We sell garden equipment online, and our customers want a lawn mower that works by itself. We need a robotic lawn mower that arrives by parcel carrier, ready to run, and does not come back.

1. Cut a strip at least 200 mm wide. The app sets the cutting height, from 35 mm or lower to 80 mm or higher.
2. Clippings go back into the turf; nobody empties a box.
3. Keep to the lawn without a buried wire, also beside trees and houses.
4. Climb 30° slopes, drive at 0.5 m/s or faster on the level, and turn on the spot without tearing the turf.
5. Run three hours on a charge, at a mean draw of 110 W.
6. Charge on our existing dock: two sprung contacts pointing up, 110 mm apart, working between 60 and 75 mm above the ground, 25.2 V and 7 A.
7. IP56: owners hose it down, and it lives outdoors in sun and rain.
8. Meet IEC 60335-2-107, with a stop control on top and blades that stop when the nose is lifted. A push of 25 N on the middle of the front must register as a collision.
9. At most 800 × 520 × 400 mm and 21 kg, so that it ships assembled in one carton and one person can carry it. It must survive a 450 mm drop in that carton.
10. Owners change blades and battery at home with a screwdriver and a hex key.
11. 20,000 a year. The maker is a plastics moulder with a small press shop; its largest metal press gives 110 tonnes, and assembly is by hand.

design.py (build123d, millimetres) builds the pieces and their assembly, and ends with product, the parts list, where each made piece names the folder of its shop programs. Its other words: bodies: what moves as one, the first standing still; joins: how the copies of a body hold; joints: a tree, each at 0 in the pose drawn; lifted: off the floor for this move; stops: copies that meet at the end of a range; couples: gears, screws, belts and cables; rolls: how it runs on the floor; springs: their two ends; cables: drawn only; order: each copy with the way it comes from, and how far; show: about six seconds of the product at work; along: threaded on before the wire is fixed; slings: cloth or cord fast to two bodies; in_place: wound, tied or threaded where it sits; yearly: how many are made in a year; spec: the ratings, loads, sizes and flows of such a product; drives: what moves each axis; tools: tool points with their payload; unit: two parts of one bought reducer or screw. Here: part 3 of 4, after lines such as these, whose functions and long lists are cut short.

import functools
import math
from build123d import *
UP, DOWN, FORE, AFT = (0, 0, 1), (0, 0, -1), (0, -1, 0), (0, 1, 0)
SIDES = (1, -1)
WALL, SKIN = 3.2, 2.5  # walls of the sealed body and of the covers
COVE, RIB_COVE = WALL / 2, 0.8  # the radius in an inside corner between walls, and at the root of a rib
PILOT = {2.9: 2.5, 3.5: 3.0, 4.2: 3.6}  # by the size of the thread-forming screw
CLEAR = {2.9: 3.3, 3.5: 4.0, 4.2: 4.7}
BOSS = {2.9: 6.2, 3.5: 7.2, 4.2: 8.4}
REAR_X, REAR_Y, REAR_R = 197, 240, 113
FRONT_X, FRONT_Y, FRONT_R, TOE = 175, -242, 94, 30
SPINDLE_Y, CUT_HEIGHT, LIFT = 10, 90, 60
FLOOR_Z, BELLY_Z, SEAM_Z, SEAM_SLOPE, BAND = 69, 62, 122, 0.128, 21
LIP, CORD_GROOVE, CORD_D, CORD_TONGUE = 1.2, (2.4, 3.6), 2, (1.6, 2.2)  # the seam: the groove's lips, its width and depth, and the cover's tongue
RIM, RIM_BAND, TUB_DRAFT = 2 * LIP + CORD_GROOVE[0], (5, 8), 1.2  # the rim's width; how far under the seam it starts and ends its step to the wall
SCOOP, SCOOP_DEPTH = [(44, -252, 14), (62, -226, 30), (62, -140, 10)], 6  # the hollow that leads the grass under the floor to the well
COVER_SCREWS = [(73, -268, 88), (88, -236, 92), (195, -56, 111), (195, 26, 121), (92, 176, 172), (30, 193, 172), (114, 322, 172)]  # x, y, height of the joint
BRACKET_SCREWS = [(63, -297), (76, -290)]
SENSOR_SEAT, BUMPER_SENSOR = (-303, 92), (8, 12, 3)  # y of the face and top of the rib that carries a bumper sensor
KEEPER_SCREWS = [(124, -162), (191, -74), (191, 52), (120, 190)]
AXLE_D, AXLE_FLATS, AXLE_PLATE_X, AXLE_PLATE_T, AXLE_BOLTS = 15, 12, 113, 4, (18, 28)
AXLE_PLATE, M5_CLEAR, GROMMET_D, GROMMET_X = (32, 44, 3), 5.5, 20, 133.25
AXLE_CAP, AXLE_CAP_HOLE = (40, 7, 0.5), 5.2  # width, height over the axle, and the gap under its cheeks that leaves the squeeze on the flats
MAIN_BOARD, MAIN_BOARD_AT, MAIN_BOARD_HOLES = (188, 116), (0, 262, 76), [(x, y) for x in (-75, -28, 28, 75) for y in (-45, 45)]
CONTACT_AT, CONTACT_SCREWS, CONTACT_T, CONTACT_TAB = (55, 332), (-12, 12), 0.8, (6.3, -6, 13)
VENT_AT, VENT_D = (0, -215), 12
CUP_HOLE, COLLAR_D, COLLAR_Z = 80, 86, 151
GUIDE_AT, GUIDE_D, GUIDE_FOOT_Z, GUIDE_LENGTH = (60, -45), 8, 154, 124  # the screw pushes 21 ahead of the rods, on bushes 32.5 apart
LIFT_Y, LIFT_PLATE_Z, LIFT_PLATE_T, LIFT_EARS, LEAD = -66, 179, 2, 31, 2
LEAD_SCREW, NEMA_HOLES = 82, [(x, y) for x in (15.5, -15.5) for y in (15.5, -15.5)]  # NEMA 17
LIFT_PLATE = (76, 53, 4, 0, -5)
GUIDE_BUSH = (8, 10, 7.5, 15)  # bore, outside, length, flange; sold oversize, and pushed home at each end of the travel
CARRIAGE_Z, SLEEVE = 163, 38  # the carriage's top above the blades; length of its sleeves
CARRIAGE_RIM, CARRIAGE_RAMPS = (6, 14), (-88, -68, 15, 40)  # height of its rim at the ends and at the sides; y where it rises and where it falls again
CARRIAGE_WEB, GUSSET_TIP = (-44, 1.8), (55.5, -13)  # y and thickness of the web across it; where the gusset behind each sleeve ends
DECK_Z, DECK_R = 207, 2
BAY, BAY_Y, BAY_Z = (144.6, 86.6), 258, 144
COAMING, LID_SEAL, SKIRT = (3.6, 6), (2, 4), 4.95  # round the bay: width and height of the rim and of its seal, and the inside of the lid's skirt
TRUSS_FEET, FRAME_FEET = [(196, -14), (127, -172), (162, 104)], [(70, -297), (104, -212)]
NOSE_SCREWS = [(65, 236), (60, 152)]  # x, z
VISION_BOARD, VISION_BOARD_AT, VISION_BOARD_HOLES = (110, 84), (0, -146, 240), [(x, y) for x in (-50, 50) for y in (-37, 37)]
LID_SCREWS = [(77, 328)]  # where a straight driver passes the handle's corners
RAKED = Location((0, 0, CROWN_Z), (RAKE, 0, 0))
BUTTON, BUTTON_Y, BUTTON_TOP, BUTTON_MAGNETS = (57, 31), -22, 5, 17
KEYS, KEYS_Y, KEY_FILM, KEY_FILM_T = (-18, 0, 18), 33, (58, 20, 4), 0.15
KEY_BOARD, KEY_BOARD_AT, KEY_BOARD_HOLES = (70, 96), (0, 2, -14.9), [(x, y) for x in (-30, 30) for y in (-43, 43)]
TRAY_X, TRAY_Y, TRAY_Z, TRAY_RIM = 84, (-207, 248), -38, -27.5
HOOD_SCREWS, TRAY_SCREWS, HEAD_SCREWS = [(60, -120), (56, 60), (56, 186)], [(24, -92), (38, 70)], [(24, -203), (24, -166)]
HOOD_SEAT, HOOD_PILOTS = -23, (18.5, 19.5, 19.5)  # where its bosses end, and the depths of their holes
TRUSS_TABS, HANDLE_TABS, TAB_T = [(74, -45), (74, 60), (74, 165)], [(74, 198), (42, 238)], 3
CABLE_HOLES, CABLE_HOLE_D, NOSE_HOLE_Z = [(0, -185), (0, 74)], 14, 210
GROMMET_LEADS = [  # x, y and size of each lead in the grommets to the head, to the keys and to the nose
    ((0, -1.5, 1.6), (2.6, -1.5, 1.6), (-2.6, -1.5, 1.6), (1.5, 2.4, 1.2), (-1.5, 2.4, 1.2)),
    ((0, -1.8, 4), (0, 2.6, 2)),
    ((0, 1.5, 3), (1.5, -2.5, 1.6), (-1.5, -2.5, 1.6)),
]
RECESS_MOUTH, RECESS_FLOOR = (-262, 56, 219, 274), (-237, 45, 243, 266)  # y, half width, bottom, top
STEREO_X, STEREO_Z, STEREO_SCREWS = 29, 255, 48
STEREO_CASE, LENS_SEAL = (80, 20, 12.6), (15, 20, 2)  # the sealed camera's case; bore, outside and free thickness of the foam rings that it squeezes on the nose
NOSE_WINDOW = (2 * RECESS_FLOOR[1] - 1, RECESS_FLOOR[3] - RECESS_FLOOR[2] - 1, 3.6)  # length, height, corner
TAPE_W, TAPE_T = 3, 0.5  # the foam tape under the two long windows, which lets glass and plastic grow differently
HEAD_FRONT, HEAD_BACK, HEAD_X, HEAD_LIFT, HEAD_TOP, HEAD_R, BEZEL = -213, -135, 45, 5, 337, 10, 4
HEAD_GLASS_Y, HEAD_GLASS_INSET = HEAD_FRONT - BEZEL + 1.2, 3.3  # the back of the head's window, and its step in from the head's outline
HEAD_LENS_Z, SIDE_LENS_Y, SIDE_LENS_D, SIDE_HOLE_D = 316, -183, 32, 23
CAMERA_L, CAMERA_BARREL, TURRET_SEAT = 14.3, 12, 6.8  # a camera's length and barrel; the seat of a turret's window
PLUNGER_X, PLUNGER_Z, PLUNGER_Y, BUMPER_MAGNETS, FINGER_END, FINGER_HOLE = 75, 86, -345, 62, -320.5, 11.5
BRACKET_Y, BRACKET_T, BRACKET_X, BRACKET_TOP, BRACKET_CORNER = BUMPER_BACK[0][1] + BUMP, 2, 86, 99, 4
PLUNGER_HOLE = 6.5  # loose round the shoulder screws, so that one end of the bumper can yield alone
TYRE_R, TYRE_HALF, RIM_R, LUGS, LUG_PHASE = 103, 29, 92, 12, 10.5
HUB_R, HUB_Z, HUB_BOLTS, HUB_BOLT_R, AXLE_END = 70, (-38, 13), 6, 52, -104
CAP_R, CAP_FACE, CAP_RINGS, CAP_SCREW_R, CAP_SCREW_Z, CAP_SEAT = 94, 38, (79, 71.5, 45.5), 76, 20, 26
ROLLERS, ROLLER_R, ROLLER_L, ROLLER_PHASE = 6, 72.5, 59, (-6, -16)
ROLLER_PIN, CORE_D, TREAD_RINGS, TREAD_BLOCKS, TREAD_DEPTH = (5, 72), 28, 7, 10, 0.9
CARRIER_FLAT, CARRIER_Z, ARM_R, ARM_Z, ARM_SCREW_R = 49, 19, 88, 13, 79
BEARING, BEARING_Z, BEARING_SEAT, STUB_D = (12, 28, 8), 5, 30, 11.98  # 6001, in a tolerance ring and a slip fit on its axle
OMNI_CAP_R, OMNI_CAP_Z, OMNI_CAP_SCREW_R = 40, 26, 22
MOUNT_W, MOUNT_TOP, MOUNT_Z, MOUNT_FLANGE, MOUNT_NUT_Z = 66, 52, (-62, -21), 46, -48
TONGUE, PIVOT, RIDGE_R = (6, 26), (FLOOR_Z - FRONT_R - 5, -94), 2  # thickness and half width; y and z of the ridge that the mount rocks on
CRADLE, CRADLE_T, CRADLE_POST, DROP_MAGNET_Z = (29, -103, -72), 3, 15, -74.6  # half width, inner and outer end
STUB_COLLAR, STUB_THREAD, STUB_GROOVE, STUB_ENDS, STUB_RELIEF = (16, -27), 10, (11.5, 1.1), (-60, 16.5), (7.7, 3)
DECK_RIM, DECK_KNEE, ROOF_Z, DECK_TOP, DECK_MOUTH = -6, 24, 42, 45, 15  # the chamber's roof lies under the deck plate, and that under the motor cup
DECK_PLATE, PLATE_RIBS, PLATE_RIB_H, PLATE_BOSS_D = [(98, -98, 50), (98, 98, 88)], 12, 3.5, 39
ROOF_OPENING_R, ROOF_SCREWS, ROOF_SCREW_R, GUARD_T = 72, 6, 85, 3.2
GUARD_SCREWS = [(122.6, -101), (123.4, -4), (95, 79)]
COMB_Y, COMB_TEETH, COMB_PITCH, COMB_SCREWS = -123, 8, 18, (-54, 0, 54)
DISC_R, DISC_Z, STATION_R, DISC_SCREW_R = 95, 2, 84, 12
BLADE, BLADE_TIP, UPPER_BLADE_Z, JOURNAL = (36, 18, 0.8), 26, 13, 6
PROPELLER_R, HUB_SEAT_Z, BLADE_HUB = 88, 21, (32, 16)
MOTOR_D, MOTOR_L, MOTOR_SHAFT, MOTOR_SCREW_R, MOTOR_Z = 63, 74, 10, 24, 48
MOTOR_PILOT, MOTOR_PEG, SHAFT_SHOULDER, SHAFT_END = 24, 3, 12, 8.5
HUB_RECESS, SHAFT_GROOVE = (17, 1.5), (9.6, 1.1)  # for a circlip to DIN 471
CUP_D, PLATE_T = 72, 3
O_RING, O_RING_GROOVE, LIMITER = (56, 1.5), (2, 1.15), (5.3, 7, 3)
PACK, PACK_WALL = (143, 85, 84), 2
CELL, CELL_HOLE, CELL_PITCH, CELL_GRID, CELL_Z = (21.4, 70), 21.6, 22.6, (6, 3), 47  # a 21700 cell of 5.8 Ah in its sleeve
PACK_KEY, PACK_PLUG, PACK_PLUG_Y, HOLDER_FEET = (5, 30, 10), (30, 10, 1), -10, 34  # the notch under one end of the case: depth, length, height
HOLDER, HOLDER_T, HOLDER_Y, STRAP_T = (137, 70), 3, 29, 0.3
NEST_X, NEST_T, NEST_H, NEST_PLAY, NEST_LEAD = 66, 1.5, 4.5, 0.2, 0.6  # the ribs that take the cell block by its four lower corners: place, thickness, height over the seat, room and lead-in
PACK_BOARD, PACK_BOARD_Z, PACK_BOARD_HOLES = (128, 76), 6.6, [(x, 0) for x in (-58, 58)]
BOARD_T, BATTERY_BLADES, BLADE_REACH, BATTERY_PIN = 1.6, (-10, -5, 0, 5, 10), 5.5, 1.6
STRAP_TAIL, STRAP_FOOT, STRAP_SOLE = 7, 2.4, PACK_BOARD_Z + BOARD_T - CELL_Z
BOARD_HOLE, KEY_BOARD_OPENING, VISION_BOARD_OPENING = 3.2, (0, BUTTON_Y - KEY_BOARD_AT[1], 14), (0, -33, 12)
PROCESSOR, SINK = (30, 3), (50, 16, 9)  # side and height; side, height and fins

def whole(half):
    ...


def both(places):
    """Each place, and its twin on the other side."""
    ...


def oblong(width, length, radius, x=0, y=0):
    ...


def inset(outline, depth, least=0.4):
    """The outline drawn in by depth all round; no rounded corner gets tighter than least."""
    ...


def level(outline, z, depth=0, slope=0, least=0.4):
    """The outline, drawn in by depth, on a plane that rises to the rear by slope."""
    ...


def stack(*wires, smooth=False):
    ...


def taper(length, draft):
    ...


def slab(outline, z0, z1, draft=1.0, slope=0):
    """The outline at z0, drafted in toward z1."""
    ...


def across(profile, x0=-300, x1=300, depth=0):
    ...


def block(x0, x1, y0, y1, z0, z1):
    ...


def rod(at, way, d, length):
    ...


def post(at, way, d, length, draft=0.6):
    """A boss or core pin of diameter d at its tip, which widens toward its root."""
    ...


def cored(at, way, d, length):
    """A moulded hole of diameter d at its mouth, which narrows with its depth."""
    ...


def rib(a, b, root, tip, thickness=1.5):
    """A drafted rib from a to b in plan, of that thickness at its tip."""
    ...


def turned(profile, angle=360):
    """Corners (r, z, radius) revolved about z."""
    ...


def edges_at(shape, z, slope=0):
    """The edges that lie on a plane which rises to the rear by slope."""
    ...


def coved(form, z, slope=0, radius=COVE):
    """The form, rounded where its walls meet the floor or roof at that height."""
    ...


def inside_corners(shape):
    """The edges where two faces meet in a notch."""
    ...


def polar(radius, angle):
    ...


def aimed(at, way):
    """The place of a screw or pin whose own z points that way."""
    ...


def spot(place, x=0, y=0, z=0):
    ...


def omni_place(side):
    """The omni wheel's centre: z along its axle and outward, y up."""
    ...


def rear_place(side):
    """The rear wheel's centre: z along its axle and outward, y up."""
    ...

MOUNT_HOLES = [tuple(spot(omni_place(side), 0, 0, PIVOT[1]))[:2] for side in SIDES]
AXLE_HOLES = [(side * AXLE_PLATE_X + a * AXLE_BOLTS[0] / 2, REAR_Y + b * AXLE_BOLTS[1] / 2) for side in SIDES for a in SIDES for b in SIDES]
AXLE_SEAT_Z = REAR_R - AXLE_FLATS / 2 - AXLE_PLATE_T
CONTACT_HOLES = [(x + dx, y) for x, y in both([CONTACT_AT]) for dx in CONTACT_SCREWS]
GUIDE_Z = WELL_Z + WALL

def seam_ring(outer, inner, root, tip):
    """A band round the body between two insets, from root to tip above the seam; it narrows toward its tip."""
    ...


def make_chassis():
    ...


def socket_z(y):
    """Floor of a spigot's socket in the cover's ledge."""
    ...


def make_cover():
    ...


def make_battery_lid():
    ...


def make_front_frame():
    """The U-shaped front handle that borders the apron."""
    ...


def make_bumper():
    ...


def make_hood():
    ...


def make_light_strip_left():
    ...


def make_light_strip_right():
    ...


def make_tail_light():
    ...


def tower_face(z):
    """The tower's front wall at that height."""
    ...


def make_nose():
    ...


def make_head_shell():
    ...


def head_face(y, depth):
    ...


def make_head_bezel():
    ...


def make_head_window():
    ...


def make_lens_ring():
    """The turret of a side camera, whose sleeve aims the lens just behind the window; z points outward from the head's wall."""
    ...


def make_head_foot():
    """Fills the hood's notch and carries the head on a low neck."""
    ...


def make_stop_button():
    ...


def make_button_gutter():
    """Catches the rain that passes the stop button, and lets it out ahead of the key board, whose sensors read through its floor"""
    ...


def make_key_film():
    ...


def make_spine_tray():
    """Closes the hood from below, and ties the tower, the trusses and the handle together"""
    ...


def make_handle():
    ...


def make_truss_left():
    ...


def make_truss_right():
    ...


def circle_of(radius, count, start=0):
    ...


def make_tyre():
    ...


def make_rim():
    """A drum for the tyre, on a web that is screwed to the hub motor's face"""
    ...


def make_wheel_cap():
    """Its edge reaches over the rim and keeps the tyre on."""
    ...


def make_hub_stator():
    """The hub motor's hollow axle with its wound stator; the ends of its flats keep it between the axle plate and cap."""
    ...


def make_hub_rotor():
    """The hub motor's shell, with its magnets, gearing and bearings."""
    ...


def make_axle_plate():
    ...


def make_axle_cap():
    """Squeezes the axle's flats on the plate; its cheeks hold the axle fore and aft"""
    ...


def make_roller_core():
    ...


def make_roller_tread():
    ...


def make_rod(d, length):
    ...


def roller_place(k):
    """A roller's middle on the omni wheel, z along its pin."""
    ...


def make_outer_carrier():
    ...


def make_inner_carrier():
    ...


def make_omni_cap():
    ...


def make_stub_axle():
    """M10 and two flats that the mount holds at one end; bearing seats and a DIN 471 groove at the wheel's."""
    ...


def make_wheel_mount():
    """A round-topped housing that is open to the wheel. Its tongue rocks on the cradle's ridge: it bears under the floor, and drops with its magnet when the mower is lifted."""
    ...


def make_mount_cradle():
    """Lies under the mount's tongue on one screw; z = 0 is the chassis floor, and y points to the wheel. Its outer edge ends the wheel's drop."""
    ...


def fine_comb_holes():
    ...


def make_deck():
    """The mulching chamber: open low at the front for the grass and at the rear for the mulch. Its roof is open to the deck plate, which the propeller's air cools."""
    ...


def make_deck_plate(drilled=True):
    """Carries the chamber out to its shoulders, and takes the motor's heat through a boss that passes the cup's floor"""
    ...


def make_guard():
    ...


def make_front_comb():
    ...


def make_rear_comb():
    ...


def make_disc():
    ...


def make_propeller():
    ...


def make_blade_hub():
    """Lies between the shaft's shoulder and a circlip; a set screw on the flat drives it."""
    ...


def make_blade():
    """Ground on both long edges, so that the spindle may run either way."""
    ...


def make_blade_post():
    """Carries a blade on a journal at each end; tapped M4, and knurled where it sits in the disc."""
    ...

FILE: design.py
def make_cutter_motor():
    with BuildPart() as case:
        r, shaft, pilot = MOTOR_D / 2, SHAFT_SHOULDER / 2 + 0.05, MOTOR_PILOT / 2 - 0.05
        add(turned([(shaft, -3, 0), (pilot, -3, 0), (pilot, 0, 0), (r, 0, 1), (r, MOTOR_L, 3), (0, MOTOR_L, 0), (0, MOTOR_L - 4, 0), (shaft, MOTOR_L - 4, 0), (shaft, MOTOR_L - 14, 0), (16.5, MOTOR_L - 14, 0), (16.5, 12, 0), (shaft, 12, 0)]))
        add([rod((x, y, -1), UP, 5, 11) for x, y in circle_of(MOTOR_SCREW_R, 4, 45)] + [rod((x, y, -1), UP, MOTOR_PEG + 0.2, 5) for x, y in circle_of(MOTOR_SCREW_R, 2)], mode=Mode.SUBTRACT)
    return case.part


def make_cutter_rotor():
    r, wide, (groove, slot) = MOTOR_SHAFT / 2 - 0.01, SHAFT_SHOULDER / 2, SHAFT_GROOVE
    end, clip, shoulder = (z - MOTOR_Z for z in (SHAFT_END, HUB_SEAT_Z + HUB_RECESS[1], HUB_SEAT_Z + BLADE_HUB[1]))
    with BuildPart() as rotor:
        add(turned([(0, end, 0), (r - 0.4, end, 0), (r, end + 0.4, 0), (r, clip - slot, 0), (groove / 2, clip - slot, 0), (groove / 2, clip, 0), (r, clip, 0), (r, shoulder, 0), (wide, shoulder, 0), (wide, 12.1, 0),
                    (16, 12.1, 0), (16, MOTOR_L - 14.1, 0), (wide, MOTOR_L - 14.1, 0), (wide, MOTOR_L - 5, 0), (0, MOTOR_L - 5, 0)]))
        add(block(-10, -4, -6, 6, -23, -15), mode=Mode.SUBTRACT)
    return rotor.part


def on_deck(x, y):
    return x, y - SPINDLE_Y


def make_motor_cup():
    """Holds the cutter motor and the deck plate, and is the lift's carriage"""
    top, under = CARRIAGE_Z, CARRIAGE_Z - PLATE_T
    guides, nut = both([on_deck(*GUIDE_AT)]), on_deck(0, LIFT_Y)
    flank, (gx, gy), (web_y, web) = GUIDE_AT[0] + 11, guides[0], CARRIAGE_WEB
    outline = whole([(14, nut[1] - 31, 8), (flank, gy - 9, 14), (flank, gy + 14, 14), (34, 47, 36)])
    low, high = (top + rise for rise in CARRIAGE_RIM)
    side_view = [(-120, under, 0), (-120, low, 0), *((y, z, 0) for y, z in zip(CARRIAGE_RAMPS, (low, high, high, low))), (60, low, 0), (60, under, 0)]
    foot, tip = top - SLEEVE + 2, GUSSET_TIP[1] + 1
    gusset = rib((gx - 0.6, gy + 6), GUSSET_TIP, under + 1, foot, 1.6) & across([(gy, foot, 0), (gy + 9, foot, 0), (tip, under - 1, 0), (tip, top, 0), (gy, top, 0)])
    with BuildPart() as room:
        add(slab(inset(outline, 2), high + 1, top))
        add(rib((-flank, web_y), (flank, web_y), top - 1, high + 2, web), mode=Mode.SUBTRACT)
        fillet(room.edges().filter_by_position(Axis.Z, top - 1, high), RIB_COVE)
    with BuildPart() as cup:
        # the plate: its rim is deep beside the sleeves, and low under the roof's screws and the cutter's lead
        add(slab(outline, under, high))
        add(room.part, mode=Mode.SUBTRACT)
        add(across(side_view), mode=Mode.INTERSECT)
        add(post((0, 0, DECK_TOP), UP, CUP_D, under - DECK_TOP + 1, 0.8))
        add([post((x, y, top - SLEEVE), UP, 15, SLEEVE - 1) for x, y in guides])
        add([gusset, gusset.mirror(Plane.YZ)])
        fillet(edges_at(inside_corners(cup), under), RIB_COVE)
        add([post((x, nut[1], under - 4.4), UP, 5.6, 5) for x in (8, -8)] + [post((0, nut[1] - 23, under - 4), UP, 9.4, 5)])
        add(coved(post((0, 0, MOTOR_Z), UP, CUP_D - 5.4, top, 0.8), MOTOR_Z), mode=Mode.SUBTRACT)
        add([post((x, y, MOTOR_Z + 3), DOWN, MOTOR_PEG, 4, 1) for x, y in circle_of(MOTOR_SCREW_R, 2)])  # clock the motor
        holes = [rod((x, y, DECK_TOP - 1), UP, M5_CLEAR, 5) for x, y in circle_of(MOTOR_SCREW_R, 4, 45)] + [rod((0, 0, DECK_TOP - 1), UP, PLATE_BOSS_D + 0.2, 5), post((0, 0, DECK_TOP + 0.8), DOWN, PLATE_BOSS_D + 0.2, 1, 45)]
        holes += [turned([(r, z, 0) for r, z, _ in oblong(*O_RING_GROOVE, 0, sum(O_RING) / 2, MOTOR_Z - O_RING_GROOVE[1] / 2)])]
        seat, depth = GUIDE_BUSH[1] - 0.04, GUIDE_BUSH[2] - 0.9
        holes += [hole for x, y in guides for hole in (rod((x, y, top), DOWN, seat, depth), rod((x, y, top - SLEEVE), UP, seat, depth), cored((x, y, top), DOWN, seat - 0.4, SLEEVE))]
        holes += [rod((*nut, under - 6), UP, 10.4, 10), rod((0, nut[1] - 23, under - 5), UP, 6.05, 4), *(cored((x, nut[1], top + 0.5), DOWN, PILOT[2.9], 10) for x in (8, -8))]
        add(holes, mode=Mode.SUBTRACT)
    return cup.part


BELLOWS_Z = (GUIDE_Z + RIB_COVE - CUT_HEIGHT, CARRIAGE_Z - PLATE_T - 1)
BELLOWS_CUFFS, TIE = (COLLAR_D / 2, CUP_D / 2 + 1.45), 4.8


def bellows_folds():
    """Inside of the bellows, from the lower cuff up to the upper."""
    (low, high), (wide, narrow), folds = BELLOWS_Z, BELLOWS_CUFFS, 6
    pitch = (high - low - 20) / folds
    return [(wide, low), (wide, low + 10), *((wide + 0.5 + 7 * (k % 2), low + 10 + k * pitch / 2) for k in range(1, 2 * folds)), (narrow, high - 10), (narrow, high)]


def make_bellows():
    """Seals the motor cup to the chassis; each cuff has a bed for its tie"""
    (low, high), (wide, narrow), inside, t = BELLOWS_Z, BELLOWS_CUFFS, bellows_folds(), 1.3
    cuff = lambda r, z: [(r + 2.2, z - 1.2), (r + 2.2, z - 0.1), (r + t, z - 0.1), (r + t, z + TIE + 0.1), (r + 2.2, z + TIE + 0.1), (r + 2.2, z + TIE + 1.2)]
    with BuildPart() as bellows:
        with BuildSketch(Plane.XZ):
            Polygon(*reversed(inside), *cuff(wide, low + 1.2), (wide + 1.7, low + 10), *((r + 2, z) for r, z in inside[2:-2]), (narrow + 2, high - 9.4), *cuff(narrow, high - TIE - 1.2), align=None)
        revolve(axis=Axis.Z)
    return bellows.part


def lift_plate_holes():
    return [*((x, y, CLEAR[4.2]) for x, y in both([(LIFT_EARS, 0)])), *((x, y, 3.4) for x, y in NEMA_HOLES), (0, 0, 22.2)]


def make_lift_plate():
    with BuildPart() as plate:
        extrude(Face(level(oblong(*LIFT_PLATE), 0)), LIFT_PLATE_T, dir=UP)
        for x, y, d in lift_plate_holes():
            with Locations((x, y, LIFT_PLATE_T)):
                Hole(d / 2)
    return plate.part


def bracket_foot():
    """The +x half, from the notch between the prongs of the chassis to the outer edge."""
    return [(40, BRACKET_Y + 12, 5), (52, -284, 4), (BRACKET_X, -282, 4)]


def make_bumper_bracket():
    t, y, z = BRACKET_T, BRACKET_Y, FLOOR_Z
    with BuildPart() as bracket:
        add(across([(y, z - t, 2 * t), (-280, z - t, 0), (-280, z, 0), (y + t, z, t), (y + t, BRACKET_TOP, 0), (y, BRACKET_TOP, 0)], -100, 100))
        add(slab(whole([*bracket_foot(), (BRACKET_X, y - 10, 0)]), 60, 100, 0), mode=Mode.INTERSECT)
        fillet(bracket.edges().group_by(Axis.Z)[-1].filter_by(Axis.Y), BRACKET_CORNER)
        add([rod((x, at, z - 3), UP, CLEAR[4.2], 4) for x, at in both(BRACKET_SCREWS)], mode=Mode.SUBTRACT)
        add([rod((x, y - 1, PLUNGER_Z), AFT, d, 4) for x, d in both([(PLUNGER_X, PLUNGER_HOLE), (BUMPER_MAGNETS, FINGER_HOLE)])], mode=Mode.SUBTRACT)
    return bracket.part


def contact_outline(end):
    """The pad, and its tab as far as end."""
    return whole([(CONTACT_TAB[0] / 2, end, 0), (CONTACT_TAB[0] / 2, -4, 0.4), (17, -4, 2), (17, 5, 2)])


def make_charging_contact():
    """Lies under the floor, with a 6.3 mm push-on tab that reaches inside"""
    t, (width, y, height) = CONTACT_T, CONTACT_TAB
    with BuildPart() as contact:
        extrude(Face(level(contact_outline(y + 1.2), 0)), t, dir=DOWN)
        add(across([(y - t, -t, 2 * t), (0, -t, 0), (0, 0, 0), (y, 0, t), (y, height, 0), (y - t, height, 0)], -width / 2, width / 2))
        with Locations(*[(x, 0) for x in CONTACT_SCREWS]):
            Hole(CLEAR[2.9] / 2)
    return contact.part


def cell_places():
    columns, rows = CELL_GRID
    return [((i - (columns - 1) / 2) * CELL_PITCH, (j - (rows - 1) / 2) * CELL_PITCH) for i in range(columns) for j in range(rows)]


def pack_key(wall):
    """The notch under one end of the case, or with a wall's thickness its back."""
    depth, length, height = PACK_KEY
    return slab(oblong(2 * (depth + wall), length + 2 * wall, 2 + wall, PACK[0] / 2), -1, height + wall)


def make_battery_case():
    """The cells go in with their board already soldered on; two pegs place the board, and a nest in each corner holds the cell holders."""
    width, length, height = PACK
    outline, seat = oblong(width, length, 6), CELL_Z - HOLDER[1] / 2
    nest, brim = oblong(HOLDER[0], 2 * HOLDER_Y + HOLDER_T, 0), seat + NEST_H
    half, end, side = NEST_T / 2, width / 2 - 1.1, length / 2 - 1.1
    angle = [(NEST_X - half, HOLDER_Y - half, 0), (end, HOLDER_Y - half, 0), (end, HOLDER_Y + half, 0), (NEST_X + half, HOLDER_Y + half, 1.2), (NEST_X + half, side, 0), (NEST_X - half, side, 0)]
    with BuildPart() as room:
        add(slab(inset(outline, PACK_WALL), PACK_WALL, height + 1, -0.6))
        add(pack_key(PACK_WALL), mode=Mode.SUBTRACT)
        add([slab([(a * x, b * y, r) for x, y, r in angle], brim, 1, -0.6) for a in SIDES for b in SIDES], mode=Mode.SUBTRACT)
        fillet(room.edges(Select.NEW) + edges_at(room, PACK_WALL), PACK_WALL / 2)
        add(stack(level(nest, seat, -NEST_PLAY), level(nest, brim - 1, -NEST_PLAY - taper(NEST_H - 1, 0.6)), level(nest, brim, -NEST_PLAY - NEST_LEAD), level(nest, brim + 1, -NEST_PLAY - NEST_LEAD - 0.1)))
    with BuildPart() as case:
        add(coved(slab(outline, 0, height, -0.6), 0, radius=1.5 * PACK_WALL))
        add([room.part, pack_key(0)], mode=Mode.SUBTRACT)
        add([rib((a * HOLDER_FEET, b * 24), (a * HOLDER_FEET, b * 34), 1, PACK_BOARD_Z) for a in SIDES for b in SIDES])
        add([peg for x, y in PACK_BOARD_HOLES for peg in (post((x, y, PACK_BOARD_Z), DOWN, 4.4, PACK_BOARD_Z - 1), post((x, y, PACK_BOARD_Z + 3), DOWN, BOARD_HOLE - 0.6, 3.5, 3))])
        add(slab(inset(oblong(*PACK_PLUG, 0, PACK_PLUG_Y), -0.2), -1, 3, 0), mode=Mode.SUBTRACT)
    return case.part


def make_battery_top():
    width, length, height = PACK
    outline = inset(oblong(width, length, 6), -taper(height, 0.6))
    with BuildPart() as top:
        add(slab(outline, height, height + PACK_WALL))
        add(slab(inset(outline, PACK_WALL + 0.15), height + 1, CELL_Z + HOLDER[1] / 2))
        add(slab(inset(outline, PACK_WALL + 1.6), height - 3, height), mode=Mode.SUBTRACT)
        add([rib((-68.5, y), (68.5, y), height + 1, CELL_Z + HOLDER[1] / 2) for y in (HOLDER_Y, -HOLDER_Y)])
    return top.part


def make_cell_holder():
    """Two feet hold the pack's board down on the ribs of the case."""
    bore, foot = CELL_HOLE / 2, -STRAP_SOLE - HOLDER[1] / 2
    with BuildPart() as holder:
        add(slab(oblong(*HOLDER, 1), 0, HOLDER_T, 0.6))
        add([slab(oblong(4, foot + 1, 0, x, STRAP_SOLE + (foot + 1) / 2), 0, HOLDER_T, 0.6) for x in (HOLDER_FEET, -HOLDER_FEET)])
        hole = turned([(0, 0, 0), (bore + 0.2, 0, 0), (bore, 0.6, 0), (bore, HOLDER_T, 0), (0, HOLDER_T, 0)])
        add([hole.moved(Pos(x, y)) for x, y in cell_places()], mode=Mode.SUBTRACT)
        with Locations((0, 0, HOLDER_T)), GridLocations(CELL_PITCH, CELL_PITCH, CELL_GRID[0] - 1, CELL_GRID[1] - 1):
            Hole(3.4)
    return holder.part


def strap_outline(columns, foot):
    """Its tail ends at foot."""
    half, top = (columns - 1) * CELL_PITCH / 2 + 5, CELL_PITCH + 5
    return whole([(STRAP_TAIL / 2, foot, 0), (STRAP_TAIL / 2, -top, 0.6), (half, -top, 0.8), (half, top, 2)])


def make_strap(columns):
    """Joins the ends of one or two columns of cells; its foot is soldered to the pack's board."""
    t, sole, half = STRAP_T, STRAP_SOLE, STRAP_TAIL / 2
    with BuildPart() as strap:
        extrude(Face(level(strap_outline(columns, sole + 2), 0)), t, dir=UP)
        add(across([(sole + 3, 0, 0), (sole, 0, 2 * t), (sole, STRAP_FOOT, 0), (sole + t, STRAP_FOOT, 0), (sole + t, t, t), (sole + 3, t, 0)], -half, half))
    return strap.part


def make_board(size, holes, opening=None):
    with BuildPart() as board:
        with BuildSketch():
            RectangleRounded(*size, 2)
            with Locations(*holes):
                Circle(BOARD_HOLE / 2, mode=Mode.SUBTRACT)
            if opening:
                with Locations(opening[:2]):
                    Circle(opening[2] / 2, mode=Mode.SUBTRACT)
        extrude(amount=BOARD_T)
    return board.part


def make_main_board():
    return make_board(MAIN_BOARD, MAIN_BOARD_HOLES)


def make_vision_board():
    return make_board(VISION_BOARD, VISION_BOARD_HOLES, VISION_BOARD_OPENING)


def make_key_board():
    return make_board(KEY_BOARD, KEY_BOARD_HOLES, KEY_BOARD_OPENING)

def make_pack_board():
    with BuildPart() as board:
        add(make_board(PACK_BOARD, PACK_BOARD_HOLES))
        with Locations(*[(x, PACK_PLUG_Y, BOARD_T) for x in BATTERY_BLADES]):
            Hole(BATTERY_PIN / 2)
    return board.part


def sink_section():
    width, height, fins = SINK
    pitch = (width - 1.6) / (fins - 1)
    teeth = [corner for k in range(fins) for x in [width / 2 - k * pitch] for corner in ((x, 3), (x, height), (x - 1.6, height), (x - 1.6, 3))]
    return [(-width / 2, 0), (width / 2, 0), *teeth[1:-1]]


def make_heat_sink():
    with BuildPart() as sink:
        with BuildSketch(Plane.YZ):
            Polygon(*sink_section(), align=None)
        extrude(amount=SINK[0] / 2, both=True)
    return sink.part


def lens_ring_place(side):
    return aimed((side * (HEAD_X - taper(SIDE_LENS_Y - HEAD_FRONT, 0.8)), SIDE_LENS_Y, HEAD_LENS_Z), (side, taper(1, 0.8), 0))


def camera_place(side):
    """A head camera's board, z along its view: forward, or to a side."""
    return lens_ring_place(side) * Pos(0, 0, TURRET_SEAT - 0.3 - CAMERA_L) if side else aimed((0, HEAD_FRONT + 12, HEAD_LENS_Z), FORE)


def make_camera_bracket():
    """Lies on the floor of the head, takes its screws and carries the forward camera on two ribs"""
    floor = HEAD_LIFT + SKIN + 0.02
    front = [spot(RAKED.inverse(), 0, HEAD_FRONT + 12, z) for z in (296, HEAD_LENS_Z + 8)]
    with BuildPart() as bracket:
        add(slab(oblong(62, 47, 4, 0, CABLE_HOLES[0][1]), floor, floor + SKIN))
        add([post((x, y, floor + 9), DOWN, BOSS[3.5], 8, 1) for x, y in both(HEAD_SCREWS)])
        rise = (front[1].Y - front[0].Y) / (front[1].Z - front[0].Z)
        foot = front[0].Y + rise * (floor + 1 - front[0].Z)
        add([stack(level(oblong(2.2, 9, 0, x, foot + 4.5), floor + 1), level(oblong(1.6, 3, 0, x, front[1].Y + 1.5), front[1].Z)) for x in (6, -6)])
        add([cored((x, y, floor - 1), UP, PILOT[3.5], 11) for x, y in both(HEAD_SCREWS)] + [rod((*CABLE_HOLES[0], floor - 1), UP, CABLE_HOLE_D - 2, 5)], mode=Mode.SUBTRACT)
    return bracket.part


def make_screw(d, length, head_d, head_h, socket=False):
    """Pan and button heads have a cross recess or a hexagon socket."""
    with BuildPart() as screw:
        add(turned([(0, -length, 0), (0.3 * d, -length, 0), (d / 2, 0.2 * d - length, 0), (d / 2, 0, 0), (head_d / 2, 0, 0), (head_d / 2, head_h, 0.6 * head_h), (0, head_h, 0)]))
        with BuildSketch(Plane.XY.offset(head_h)):
            if socket:
                RegularPolygon(0.32 * d, 6, major_radius=False)
            else:
                Rectangle(0.5 * head_d, 0.2 * d)
                Rectangle(0.2 * d, 0.5 * head_d)
        extrude(amount=-0.6 * head_h, mode=Mode.SUBTRACT)
    return screw.part


def make_tapping_screw(d, length):
    return make_screw(d, length, round(1.9 * d, 1), round(0.83 * d, 1))


def make_ring(bore, d, height, z=0):
    with BuildPart() as ring:
        with BuildSketch(Plane.XY.offset(z)):
            Circle(d / 2)
            Circle(bore / 2, mode=Mode.SUBTRACT)
        extrude(amount=height)
    return ring.part


def make_o_ring(bore, cord):
    with BuildPart() as ring:
        with Locations((0, 0, cord / 2)):
            Torus((bore + cord) / 2, cord / 2)
    return ring.part


def make_tolerance_ring():
    """A split ring of wavy strip, drawn 0.1 into the bearing and into its seat."""
    waves, strip = 20, 0.3
    inner, outer = BEARING[1] / 2 - 0.1, BEARING_SEAT / 2 + 0.1 - strip
    line = [(r, (k + at) * 355 / waves) for k in range(waves) for r, at in ((inner, 0), (inner, 0.3), (outer, 0.5), (outer, 0.8))]
    with BuildPart() as ring:
        with BuildSketch():
            Polygon(*(polar(r + strip, angle) for r, angle in line), *(polar(r, angle) for r, angle in reversed(line)), align=None)
        extrude(amount=BEARING[2])
    return ring.part


def make_bush(bore, d, length, flange):
    """The flange's underside lies on z = 0."""
    with BuildPart() as bush:
        add(turned([(bore / 2 + 0.03, 1 - length, 0), (d / 2, 1 - length, 0), (d / 2, 0, 0), (flange / 2, 0, 0), (flange / 2, 1, 0), (bore / 2 + 0.03, 1, 0)]))
    return bush.part


def make_grommet(hole, leads, squeeze=0.65):
    """Its flange lies on the +z side of the wall, and its barb behind; the neck is larger than the hole, and so closes on the leads."""
    with BuildPart() as grommet:
        r, half, neck = hole / 2, WALL / 2, hole / 2 + squeeze
        add(turned([(0, -half - 2, 0), (r - 0.5, -half - 2, 0), (neck + 0.35, -half - 0.4, 0), (neck + 0.35, -half, 0), (neck, -half, 0), (neck, half, 0), (r + 2.5, half, 0), (r + 2.5, half + 2, 1), (0, half + 2, 0)]))
        for x, y, d in leads:
            with Locations((x, y, half + 2)):
                Hole(d / 2)
    return grommet.part


def make_shoulder_screw():
    with BuildPart() as screw:
        add(turned([(0, -29.5, 0), (2.5, -29.5, 0), (2.5, -20, 0), (2.99, -20, 0), (2.99, 0, 0), (5, 0, 0), (5, 4.5, 0.5), (0, 4.5, 0)]))
        with BuildSketch(Plane.XY.offset(4.5)):
            RegularPolygon(1.5, 6, major_radius=False)
        extrude(amount=-2.5, mode=Mode.SUBTRACT)
    return screw.part


def make_set_screw():
    with BuildPart() as screw:
        add(rod((0, 0, 0), DOWN, 5, 10))
        with BuildSketch():
            RegularPolygon(1.25, 6, major_radius=False)
        extrude(amount=-3, mode=Mode.SUBTRACT)
    return screw.part


def make_axle_nut():
    with BuildPart() as nut:
        with BuildSketch():
            RegularPolygon(8, 6, major_radius=False)
            Circle(STUB_THREAD / 2, mode=Mode.SUBTRACT)
        extrude(amount=8.4)
    return nut.part


def make_circlip(groove):
    with BuildPart() as clip:
        with BuildSketch():
            with Locations((0, -0.3)):
                Circle(groove / 2 + 1.65)
            Circle(groove / 2, mode=Mode.SUBTRACT)
            with Locations((0, groove / 2 + 1.25)):
                Rectangle(1.6, 4, mode=Mode.SUBTRACT)
        extrude(amount=1)
    return clip.part


def make_box(length, width, height, radius=1):
    with BuildPart() as box:
        with BuildSketch():
            RectangleRounded(length, width, radius)
        extrude(amount=height)
    return box.part


def make_lift_motor():
    """NEMA 17; its face lies on z = 0."""
    with BuildPart() as motor:
        Box(42.3, 42.3, 34, align=(Align.CENTER, Align.CENTER, Align.MAX))
        chamfer(motor.edges().filter_by(Axis.Z), 4.5)
        Cylinder(11, 2, align=(Align.CENTER, Align.CENTER, Align.MIN))
        with Locations((0, 0, 2)):
            Hole(4.05, 30)
        with Locations(*NEMA_HOLES):
            Hole(1.5, 4.5)
        add(block(-8, 8, -22, -15, -31, -26), mode=Mode.SUBTRACT)  # socket for the lead's plug
    return motor.part


def make_lead_screw():
    with BuildPart() as screw:
        add(rod((0, 0, -27.9), UP, 8, 27.9 + LEAD_SCREW))
        chamfer(screw.edges().group_by(Axis.Z)[-1], 0.8)
    return screw.part


def make_lift_nut():
    with BuildPart() as nut:
        add(turned([(4, -10, 0), (5.1, -10, 0), (5.1, 0, 0), (11, 0, 0), (11, 3.5, 0), (5.1, 3.5, 0), (5.1, 5, 0), (4, 5, 0)]))
        with Locations((0, 0, 3.5)), PolarLocations(8, 4):
            Hole(3.5 / 2)
    return nut.part


def make_camera():
    with BuildPart() as camera:
        Box(16, 16, 3, align=(Align.CENTER, Align.CENTER, Align.MIN))
        add(turned([(0, 2, 0), (5, 2, 0), (5, 10, 0), (CAMERA_BARREL / 2, 10, 0), (CAMERA_BARREL / 2, CAMERA_L, 0.5), (3.5, CAMERA_L, 0), (3, CAMERA_L - 0.5, 0), (0, CAMERA_L - 0.5, 0)]))
    return camera.part


def make_stereo_camera():
    with BuildPart() as camera:
        with BuildSketch():
            RectangleRounded(2 * STEREO_SCREWS + 10, STEREO_CASE[1], 2)
            with GridLocations(2 * STEREO_SCREWS, 0, 2, 1):
                Circle(CLEAR[2.9] / 2, mode=Mode.SUBTRACT)
        extrude(amount=-2)
        add(make_box(*STEREO_CASE, 2))
        with GridLocations(2 * STEREO_X, 0, 2, 1):
            Cylinder(7, 16, align=(Align.CENTER, Align.CENTER, Align.MIN))
    return camera.part


def make_sealing_cord():
    """Drawn as it lies in its groove, before the cover's tongue squeezes it by three tenths."""
    with BuildPart() as cord:
        add(seam_ring(LIP + 0.3, RIM - LIP - 0.3, -CORD_GROOVE[1], CORD_D - CORD_GROOVE[1]))
    return cord.part


def make_lid_seal():
    """Drawn as it sticks round the bay's rim, before the lid's skirt squeezes it by a third."""
    rim, (thick, high) = inset(oblong(*BAY, 8, 0, BAY_Y), -COAMING[0]), LID_SEAL
    with BuildPart() as seal:
        add(slab(inset(rim, 0.04 - thick), DECK_Z + 1.5, DECK_Z + 1.5 + high, 0.6))
        add(slab(rim, DECK_Z - 1, DECK_Z + COAMING[1], 0.6), mode=Mode.SUBTRACT)
    return seal.part


def make_nose_tape():
    with BuildPart() as tape:
        with BuildSketch():
            RectangleRounded(*NOSE_WINDOW)
            offset(amount=-TAPE_W, mode=Mode.SUBTRACT)
        extrude(amount=TAPE_T)
    return tape.part


def make_head_tape():
    with BuildPart() as tape:
        extrude(Face(head_face(HEAD_GLASS_Y, HEAD_GLASS_INSET), [head_face(HEAD_GLASS_Y, HEAD_GLASS_INSET + TAPE_W)]), TAPE_T, dir=AFT)
    return tape.part


def make_contact_potting():
    """Closes the slot round a charging contact's tab."""
    width, y, _ = CONTACT_TAB
    with BuildPart() as bead:
        add(slab(oblong(16, 16, 3, 0, y + 2.5), WALL, WALL + 2, 15))
        add(slab(oblong(width + 0.6, 2.5, 0, 0, y - CONTACT_T / 2), 1, WALL + 1))
        add(block(-width / 2, width / 2, y - CONTACT_T, y, 0, 10), mode=Mode.SUBTRACT)
    return bead.part


def battery_blades(gap):
    return [block(x - 0.5 - gap, x + 0.5 + gap, -3 - gap, 3 + gap, -1, BLADE_REACH + gap) for x in BATTERY_BLADES]


def make_battery_plug():
    """The blades stand in the mower's bay."""
    with BuildPart() as plug:
        add([slab(inset(oblong(*PACK_PLUG), -0.15), 0, -12, 0), slab(inset(oblong(*PACK_PLUG), -3), -WALL, -WALL - 2, 0), *battery_blades(0)])
    return plug.part


def make_battery_socket():
    """The pack's contacts lie sunk in its slots."""
    with BuildPart() as socket:
        add(slab(oblong(*PACK_PLUG), 0.2, PACK_BOARD_Z, 0))
        add(battery_blades(0.02), mode=Mode.SUBTRACT)
    return socket.part


# Places of the copies
HERE = Location()
LIFTED = Pos(0, SPINDLE_Y, CUT_HEIGHT)
PACK_AT = Pos(0, BAY_Y, BAY_Z)
BUTTON_AT = RAKED * Pos(0, BUTTON_Y, 0)
VISION_AT = Pos(*VISION_BOARD_AT) * Rot(0, 180, 0)  # parts downward
LIFT_AT = Pos(0, LIFT_Y, LIFT_PLATE_Z)
RECESS_AT = Plane.XZ.offset(-RECESS_FLOOR[0]).location * Pos(0, sum(RECESS_FLOOR[2:]) / 2, 0)
REAR = [rear_place(side) for side in SIDES]
REAR_TURNED = [place * Rot(0, 0, LUG_PHASE) for place in REAR]
OMNI = [omni_place(side) for side in SIDES]
OMNI_TURNED = [place * Rot(0, 0, phase) for place, phase in zip(OMNI, ROLLER_PHASE)]
ROLLER_AT = [place * roller_place(k) for place in OMNI_TURNED for k in range(ROLLERS)]
BEARING_AT = [place * Pos(0, 0, z) for place in OMNI_TURNED for z in (BEARING_Z, -BEARING_Z - BEARING[2])]
STATIONS = [LIFTED * Rot(0, 0, 120 * k) * Pos(STATION_R, 0, 0) for k in range(3)]
BLADE_AT = [place * Pos(0, 0, z) for z in (0, UPPER_BLADE_Z) for place in STATIONS]
FLIPPED = Rot(180, 0, 0)
STRAPPED = {"Wide strap-1": (4, 5), "Wide strap-2": (2, 3), "Wide strap-3": (0, 1), "Wide strap-4": (3, 4), "Wide strap-5": (1, 2), "End strap-1": (0,), "End strap-2": (5,)}  # the columns of cells under each
RAKED_UP = tuple(spot(RAKED, z=1) - RAKED.position)
RAKED_DOWN = tuple(-Vector(RAKED_UP))
LENS_RING_AT = [lens_ring_place(side) for side in SIDES]
GROMMET_AT = [*(RAKED * Pos(x, y, TRAY_Z - WALL / 2) for x, y in CABLE_HOLES), Pos(0, tower_face(NOSE_HOLE_Z) + WALL / 2, NOSE_HOLE_Z) * Rot(90, 0, 0)]
PLUNGERS = [(side * PLUNGER_X, PLUNGER_Z) for side in SIDES]
CRADLE_AT = [place * Plane(origin=(0, FLOOR_Z - FRONT_R, PIVOT[1]), x_dir=(-1, 0, 0), z_dir=(0, 1, 0)).location for place in OMNI]
DROP_SWITCH_AT = [place * Pos(0, DROP_MAGNET_Z - PIVOT[1], WALL) for place in CRADLE_AT]
BUMPER_SENSOR_AT = [Pos(side * BUMPER_MAGNETS, SENSOR_SEAT[0] - taper(SENSOR_SEAT[1] - PLUNGER_Z, 0.6), PLUNGER_Z) * Rot(89.4, 0, 0) for side in SIDES]
FLANGE_BACK = BRACKET_Y + BRACKET_T
BUTTON_SPRING, BUMPER_SPRING = (8.6, 0.6, 16 + BUTTON_TOP - 2.2), (10.6, 0.8, BRACKET_Y - PLUNGER_Y)  # outside, wire, fitted length


def above(points, z, frame=HERE):
    """Screws that go down through those points, their heads on z."""
    return [frame * Pos(x, y, z) for x, y in points]


def below(points, z, frame=HERE):
    return [frame * Pos(x, y, z) * FLIPPED for x, y in points]


def either(shape_z, thickness, frame=HERE):
    """A flat piece on the left, and the same turned over on the right."""
    return [frame * Pos(0, 0, shape_z), frame * Pos(0, 0, shape_z + thickness) * Rot(0, 180, 0)]


def pack_end(side, x, y):
    """Upright in the pack, z toward that end of the cells."""
    return PACK_AT * Plane(origin=(x, side * y, CELL_Z), x_dir=(-side, 0, 0), z_dir=(0, side, 0)).location


SCREWS = {  # thread-forming screws: size, length, places
    "Cover screw": (4.2, 16, [Pos(x, y, z - 3) * FLIPPED for x, y, z in both(COVER_SCREWS)]),
    "Bracket screw": (4.2, 13, below(both(BRACKET_SCREWS), FLOOR_Z - BRACKET_T)),
    "Lift plate screw": (4.2, 13, above(both([(LIFT_EARS, LIFT_Y)]), LIFT_PLATE_Z + LIFT_PLATE_T)),
    "Tray screw": (4.2, 16, below(both(TRAY_SCREWS), TRAY_Z - WALL, RAKED)),
    "Nose screw": (4.2, 16, [aimed((x, tower_face(z + 4) + WALL, z), AFT) for x, z in both(NOSE_SCREWS)]),
    "Foot screw": (3.5, 16, [Pos(x, y, socket_z(y) - 3) * FLIPPED for x, y in both(FRAME_FEET + TRUSS_FEET)]),
    "Tab screw": (3.5, 10, above(both(TRUSS_TABS + HANDLE_TABS), TRAY_RIM + TAB_T, RAKED)),
    "Hood screw": (3.5, 13, below(both(HOOD_SCREWS), HOOD_SEAT - SKIN, RAKED)),
    "Head screw": (3.5, 25, below(both(HEAD_SCREWS), -6 - SKIN, RAKED)),
    "Cap screw": (3.5, 16, [screw for place in REAR_TURNED for screw in below(circle_of(CAP_SCREW_R, 3), HUB_Z[1], place)]),
    "Arm screw": (2.9, 13, [screw for place in OMNI_TURNED for screw in below(circle_of(ARM_SCREW_R, ROLLERS), -3, place)]),
    "Omni cap screw": (2.9, 9.5, [screw for place in OMNI_TURNED for screw in below(circle_of(OMNI_CAP_SCREW_R, 3), CARRIER_Z - SKIN, place)]),
    "Contact screw": (2.9, 9.5, below(CONTACT_HOLES, FLOOR_Z - CONTACT_T)),
    "Keeper screw": (2.9, 9.5, below(both(KEEPER_SCREWS), FLOOR_Z - SKIN)),
    "Guard screw": (2.9, 9.5, below(both(GUARD_SCREWS), DECK_RIM - GUARD_T, LIFTED)),
    "Front comb screw": (2.9, 9.5, above([(x, COMB_Y) for x in COMB_SCREWS], ROOF_Z, LIFTED)),
    "Rear comb screw": (2.9, 9.5, below(fine_comb_holes(), DECK_MOUTH - SKIN, LIFTED)),
    "Nut screw": (2.9, 9.5, above(both([(8, LIFT_Y)]), CUT_HEIGHT + CARRIAGE_Z + 3.5)),
    "Main board screw": (2.9, 9.5, above(MAIN_BOARD_HOLES, BOARD_T, Pos(*MAIN_BOARD_AT))),
    "Vision board screw": (2.9, 9.5, above(VISION_BOARD_HOLES, BOARD_T, VISION_AT)),
    "Key board screw": (2.9, 9.5, above(KEY_BOARD_HOLES, BOARD_T, RAKED * Pos(*KEY_BOARD_AT))),
    "Stereo screw": (2.9, 9.5, [aimed((side * STEREO_SCREWS, RECESS_FLOOR[0] + SKIN + 16, STEREO_Z), AFT) for side in SIDES]),
}


SEALED = {"Cover screw": "Cover washer", "Tray screw": "Tray washer", "Nose screw": "Nose washer", "Foot screw": "Foot washer"}  # these pass the sealed body's wall
SEAL_D, SEAL_T = {3.5: 8, 4.2: 8.4}, 1  # by the size of the screw


def screws(name):
    d, length, places = SCREWS[name]
    return copies(make_tapping_screw(d, length), [place * Pos(0, 0, SEAL_T * (name in SEALED)) for place in places])


def sealing_washers(name):
    d, _, places = SCREWS[name]
    return copies(make_ring(d, SEAL_D[d], SEAL_T), places)


def copies(piece, places):
    return [place * piece for place in places]


if __name__ == "__main__":
    magnet, hall_switch, light = make_rod(6, 3), make_box(25, 11, 3), make_box(14, 8, 3)
    m5_insert = make_ring(5, 6, 8, -8)
    assembly = Compound(children=[
        HERE * make_chassis(),  # Chassis-1
        HERE * make_sealing_cord(),  # Sealing cord-1
        HERE * make_cover(),  # Cover-1
        HERE * make_battery_lid(),  # Battery lid-1
        HERE * make_lid_seal(),  # Lid seal-1
        HERE * make_front_frame(),  # Front frame-1
        HERE * make_truss_left(),  # Left truss-1
        HERE * make_truss_right(),  # Right truss-1
        RAKED * make_spine_tray(),  # Spine tray-1
        RAKED * make_handle(),  # Handle-1
        RAKED * make_hood(),  # Hood-1
        RAKED * make_light_strip_left(),  # Left light strip-1
        RAKED * make_light_strip_right(),  # Right light strip-1
        RAKED * make_tail_light(),  # Tail light-1
        RAKED * Pos(0, KEYS_Y, 0) * make_key_film(),  # Key film-1
        BUTTON_AT * make_stop_button(),  # Stop button-1
        BUTTON_AT * Pos(0, 0, -16) * make_ring(BUTTON_SPRING[0] - 2 * BUTTON_SPRING[1], BUTTON_SPRING[0], BUTTON_SPRING[2]),  # Button spring-1
        *copies(magnet, above(both([(BUTTON_MAGNETS, 0)]), -6, BUTTON_AT)),  # Button magnet
        BUTTON_AT * make_button_gutter(),  # Button gutter-1
        RAKED * Pos(*KEY_BOARD_AT) * make_key_board(),  # Key board-1
        RAKED * Pos(0, 165, TRAY_Z + SKIN) * make_rod(60, 14),  # Satellite antenna-1
        *copies(make_box(14, 60, 0.8), above(both([(64, 0)]), TRAY_Z + SKIN, RAKED)),  # Radio antenna
        RAKED * Pos(0, -105, -SKIN - 1.6) * make_box(30, 20, 1.6),  # Rain sensor-1
        *copies(light, [*(aimed((side * 60, tower_face(195), 195), (0, -1, taper(1, 0.57))) for side in SIDES), RAKED * Pos(0, 222, TRAY_Z + SKIN)]),  # Light module
        HERE * make_nose(),  # Nose-1
        RECESS_AT * make_nose_tape(),  # Nose tape-1
        RECESS_AT * Pos(0, 0, TAPE_T) * make_box(*NOSE_WINDOW[:2], 1, NOSE_WINDOW[2]),  # Nose window-1
        Plane.XZ.offset(-RECESS_FLOOR[0] - SKIN - 14).location * Pos(0, STEREO_Z, 0) * make_stereo_camera(),  # Stereo camera-1
        *copies(make_ring(*LENS_SEAL), [aimed((side * STEREO_X, RECESS_FLOOR[0] + SKIN, STEREO_Z), AFT) for side in SIDES]),  # Lens seal
        RAKED * make_head_foot(),  # Head foot-1
        HERE * make_head_shell(),  # Head shell-1
        HERE * make_head_bezel(),  # Head bezel-1
        HERE * make_head_tape(),  # Head tape-1
        HERE * make_head_window(),  # Head window-1
        RAKED * make_camera_bracket(),  # Camera bracket-1
        *copies(make_camera(), [camera_place(side) for side in (0, *SIDES)]),  # Camera
        *copies(make_lens_ring(), LENS_RING_AT),  # Lens ring
        *copies(make_rod(SIDE_LENS_D - 5.1, 1), [place * Pos(0, 0, TURRET_SEAT) for place in LENS_RING_AT]),  # Side window
        VISION_AT * make_vision_board(),  # Vision board-1
        VISION_AT * Pos(0, 0, BOARD_T) * make_box(PROCESSOR[0], PROCESSOR[0], PROCESSOR[1], 0.3),  # Processor-1
        VISION_AT * Pos(0, 0, BOARD_T + PROCESSOR[1]) * make_heat_sink(),  # Heat sink-1
        GROMMET_AT[0] * make_grommet(CABLE_HOLE_D, GROMMET_LEADS[0]),  # Head grommet-1
        GROMMET_AT[1] * make_grommet(CABLE_HOLE_D, GROMMET_LEADS[1]),  # Key grommet-1
        GROMMET_AT[2] * make_grommet(CABLE_HOLE_D, GROMMET_LEADS[2]),  # Nose grommet-1
        *copies(make_contact_potting(), above(both([CONTACT_AT]), FLOOR_Z)),  # Contact potting
        Pos(*MAIN_BOARD_AT) * make_main_board(),  # Main board-1
        Pos(*VENT_AT, FLOOR_Z + SCOOP_DEPTH + WALL) * make_rod(VENT_D + 7, 0.4),  # Vent-1
        *copies(make_charging_contact(), above(both([CONTACT_AT]), FLOOR_Z)),  # Charging contact
        *copies(make_ring(4, 5, 8, -8), above(both(LID_SCREWS), DECK_Z)),  # Lid insert
        *copies(make_screw(4, 10, 7.6, 2.2, True), above(both(LID_SCREWS), DECK_Z + 3)),  # Lid screw
        # battery
        PACK_AT * make_battery_case(),  # Battery case-1
        PACK_AT * make_battery_top(),  # Battery top-1
        PACK_AT * Pos(0, 0, PACK_BOARD_Z) * make_pack_board(),  # Pack board-1
        PACK_AT * Pos(0, PACK_PLUG_Y) * make_battery_plug(),  # Battery plug-1
        PACK_AT * Pos(0, PACK_PLUG_Y) * make_battery_socket(),  # Battery socket-1
        *copies(make_cell_holder(), [pack_end(side, 0, HOLDER_Y - HOLDER_T / 2) for side in SIDES]),  # Cell holder
        *copies(make_rod(*CELL), [pack_end(1, 0, -CELL[1] / 2) * Pos(x, z, 0) for x, z in cell_places()]),  # Cell
        *copies(make_strap(2), [pack_end(side, k * CELL_PITCH, CELL[1] / 2) for side, ks in ((1, (-2, 0, 2)), (-1, (-1, 1))) for k in ks]),  # Wide strap
        *copies(make_strap(1), [pack_end(-1, side * 2.5 * CELL_PITCH, CELL[1] / 2) for side in SIDES]),  # End strap
        # rear wheels
        *copies(make_hub_stator(), REAR),  # Hub motor axle
        *copies(make_hub_rotor(), REAR_TURNED),  # Hub motor shell
        *copies(make_rim(), REAR_TURNED),  # Rim
        *copies(make_tyre(), REAR_TURNED),  # Tyre
        *copies(make_wheel_cap(), REAR_TURNED),  # Wheel cap
        *copies(make_screw(5, 12, 9.5, 3.7), [screw for place in REAR_TURNED for screw in above(circle_of(HUB_BOLT_R, HUB_BOLTS), HUB_Z[1] + 3.5, place)]),  # Rim screw
        *copies(make_grommet(GROMMET_D, ((0, 0, AXLE_D - 0.6),), 0.45), [aimed((side * GROMMET_X, REAR_Y, REAR_R), (side, 0, 0)) for side in SIDES]),  # Axle grommet
        *copies(make_axle_plate(), above(both([(AXLE_PLATE_X, REAR_Y)]), AXLE_SEAT_Z)),  # Axle plate
        *copies(make_axle_cap(), above(both([(AXLE_PLATE_X, REAR_Y)]), REAR_R)),  # Axle cap
        *copies(m5_insert, above(AXLE_HOLES, AXLE_SEAT_Z)),  # Axle insert
        *copies(make_screw(5, 30, 9.5, 3.7), above(AXLE_HOLES, REAR_R + AXLE_FLATS / 2 + AXLE_CAP[1])),  # Axle screw
        # omni wheels
        *copies(make_wheel_mount(), OMNI),  # Wheel mount
        *copies(make_mount_cradle(), CRADLE_AT),  # Mount cradle
        *copies(m5_insert, below(MOUNT_HOLES, FLOOR_Z)),  # Mount insert
        *copies(make_screw(5, 10, 9.5, 3.7), below(MOUNT_HOLES, FLOOR_Z - CRADLE_T)),  # Mount screw
        *copies(magnet, [place * Pos(0, 0, -WALL - 3.2) for place in DROP_SWITCH_AT]),  # Drop magnet
        *copies(make_stub_axle(), OMNI),  # Stub axle
        *copies(make_ring(10.5, 20, 2), below([(0, 0)], MOUNT_NUT_Z, OMNI[0]) + below([(0, 0)], MOUNT_NUT_Z, OMNI[1])),  # Axle washer
        *copies(make_axle_nut(), [place * Pos(0, 0, MOUNT_NUT_Z - 2) * FLIPPED for place in OMNI]),  # Axle nut
        *copies(make_circlip(STUB_GROOVE[0]), [place * Pos(0, 0, BEARING_Z + BEARING[2]) for place in OMNI]),  # Circlip
        *copies(make_ring(BEARING[0], 17.1, BEARING[2]), BEARING_AT),  # Bearing inner ring
        *copies(make_ring(17.3, BEARING[1], BEARING[2]), BEARING_AT),  # Bearing outer ring
        *copies(make_tolerance_ring(), BEARING_AT),  # Tolerance ring
        *copies(make_ring(BEARING[0] + 0.2, STUB_COLLAR[0], 2 * BEARING_Z, -BEARING_Z), OMNI),  # Bearing spacer
        *copies(make_outer_carrier(), OMNI_TURNED),  # Outer carrier
        *copies(make_inner_carrier(), OMNI_TURNED),  # Inner carrier
        *copies(make_omni_cap(), OMNI_TURNED),  # Omni cap
        *copies(make_roller_core(), ROLLER_AT),  # Roller core
        *copies(make_roller_tread(), ROLLER_AT),  # Roller tread
        *copies(make_rod(*ROLLER_PIN), [place * Pos(0, 0, -ROLLER_PIN[1] / 2) for place in ROLLER_AT]),  # Roller pin
        # bumper
        HERE * make_bumper(),  # Bumper-1
        HERE * make_bumper_bracket(),  # Bumper bracket-1
        *copies(make_shoulder_screw(), [aimed((x, FLANGE_BACK, z), AFT) for x, z in PLUNGERS]),  # Shoulder screw
        *copies(m5_insert, [aimed((x, PLUNGER_Y, z), AFT) for x, z in PLUNGERS]),  # Bumper insert
        *copies(make_ring(BUMPER_SPRING[0] - 2 * BUMPER_SPRING[1], BUMPER_SPRING[0], BUMPER_SPRING[2]), [aimed((x, PLUNGER_Y, z), AFT) for x, z in PLUNGERS]),  # Bumper spring
        *copies(magnet, [aimed((side * BUMPER_MAGNETS, FINGER_END, PLUNGER_Z), FORE) for side in SIDES]),  # Bumper magnet
        *copies(make_box(*BUMPER_SENSOR), BUMPER_SENSOR_AT),  # Bumper sensor
        *copies(hall_switch, [*DROP_SWITCH_AT, LIFT_AT * Pos(0, -25, LIFT_PLATE_T)]),  # Hall switch
        # lift
        LIFT_AT * make_lift_motor(),  # Lift motor-1
        LIFT_AT * make_lead_screw(),  # Lead screw-1
        LIFT_AT * make_lift_plate(),  # Lift plate-1
        *copies(make_screw(3, 6, 5.6, 2.4), above(NEMA_HOLES, LIFT_PLATE_T, LIFT_AT)),  # Lift motor screw
        Pos(0, LIFT_Y, CUT_HEIGHT + CARRIAGE_Z) * make_lift_nut(),  # Lift nut-1
        *copies(make_rod(GUIDE_D, GUIDE_LENGTH), above(both([GUIDE_AT]), GUIDE_Z)),  # Guide rod
        LIFTED * make_motor_cup(),  # Motor cup-1
        *copies(make_bush(*GUIDE_BUSH), above(both([GUIDE_AT]), CUT_HEIGHT + CARRIAGE_Z) + below(both([GUIDE_AT]), CUT_HEIGHT + CARRIAGE_Z - SLEEVE)),  # Guide bush
        Pos(0, LIFT_Y - 23, CUT_HEIGHT + CARRIAGE_Z - PLATE_T - 4) * magnet,  # Lift magnet-1
        LIFTED * make_bellows(),  # Bellows-1
        LIFTED * make_ring(2 * BELLOWS_CUFFS[0] + 2.4, 2 * BELLOWS_CUFFS[0] + 4.8, TIE, BELLOWS_Z[0] + 1.2),  # Lower tie-1
        LIFTED * make_ring(2 * BELLOWS_CUFFS[1] + 2.4, 2 * BELLOWS_CUFFS[1] + 4.8, TIE, BELLOWS_Z[1] - TIE - 1.2),  # Upper tie-1
        # cutting deck
        LIFTED * Pos(0, 0, MOTOR_Z) * make_cutter_motor(),  # Cutter motor-1
        LIFTED * Pos(0, 0, MOTOR_Z) * make_cutter_rotor(),  # Cutter rotor-1
        LIFTED * Pos(0, 0, MOTOR_Z - O_RING_GROOVE[1]) * make_o_ring(*O_RING),  # Motor seal-1
        LIFTED * make_deck_plate(),  # Deck plate-1
        *copies(make_ring(*LIMITER), above(circle_of(ROOF_SCREW_R, ROOF_SCREWS), ROOF_Z - PLATE_T, LIFTED)),  # Chamber sleeve
        *copies(make_screw(5, 10, 9.5, 3.7), below(circle_of(ROOF_SCREW_R, ROOF_SCREWS), ROOF_Z - PLATE_T, LIFTED)),  # Chamber screw
        LIFTED * make_deck(),  # Chamber-1
        *copies(make_screw(5, 14, 9.5, 3.7), below(circle_of(MOTOR_SCREW_R, 4, 45), ROOF_Z, LIFTED)),  # Cutter motor screw
        LIFTED * make_front_comb(),  # Front comb-1
        LIFTED * make_rear_comb(),  # Rear comb-1
        *copies(make_guard(), either(DECK_RIM - GUARD_T, GUARD_T, LIFTED)),  # Side guard
        LIFTED * Pos(0, 0, HUB_SEAT_Z) * make_blade_hub(),  # Blade hub-1
        LIFTED * Pos(0, 0, HUB_SEAT_Z + HUB_RECESS[1] - 1) * make_circlip(SHAFT_GROOVE[0]),  # Hub circlip-1
        LIFTED * aimed((-14, 0, HUB_SEAT_Z + BLADE_HUB[1] / 2), (-1, 0, 0)) * make_set_screw(),  # Set screw-1

        LIFTED * make_propeller(),  # Propeller-1
        LIFTED * make_disc(),  # Cutting disc-1
        *copies(make_screw(4, 25, 8, 3.1), below(circle_of(DISC_SCREW_R, 3), 7, LIFTED)),  # Disc screw
        *copies(make_blade_post(), STATIONS),  # Blade post
        *copies(make_blade(), BLADE_AT),  # Blade
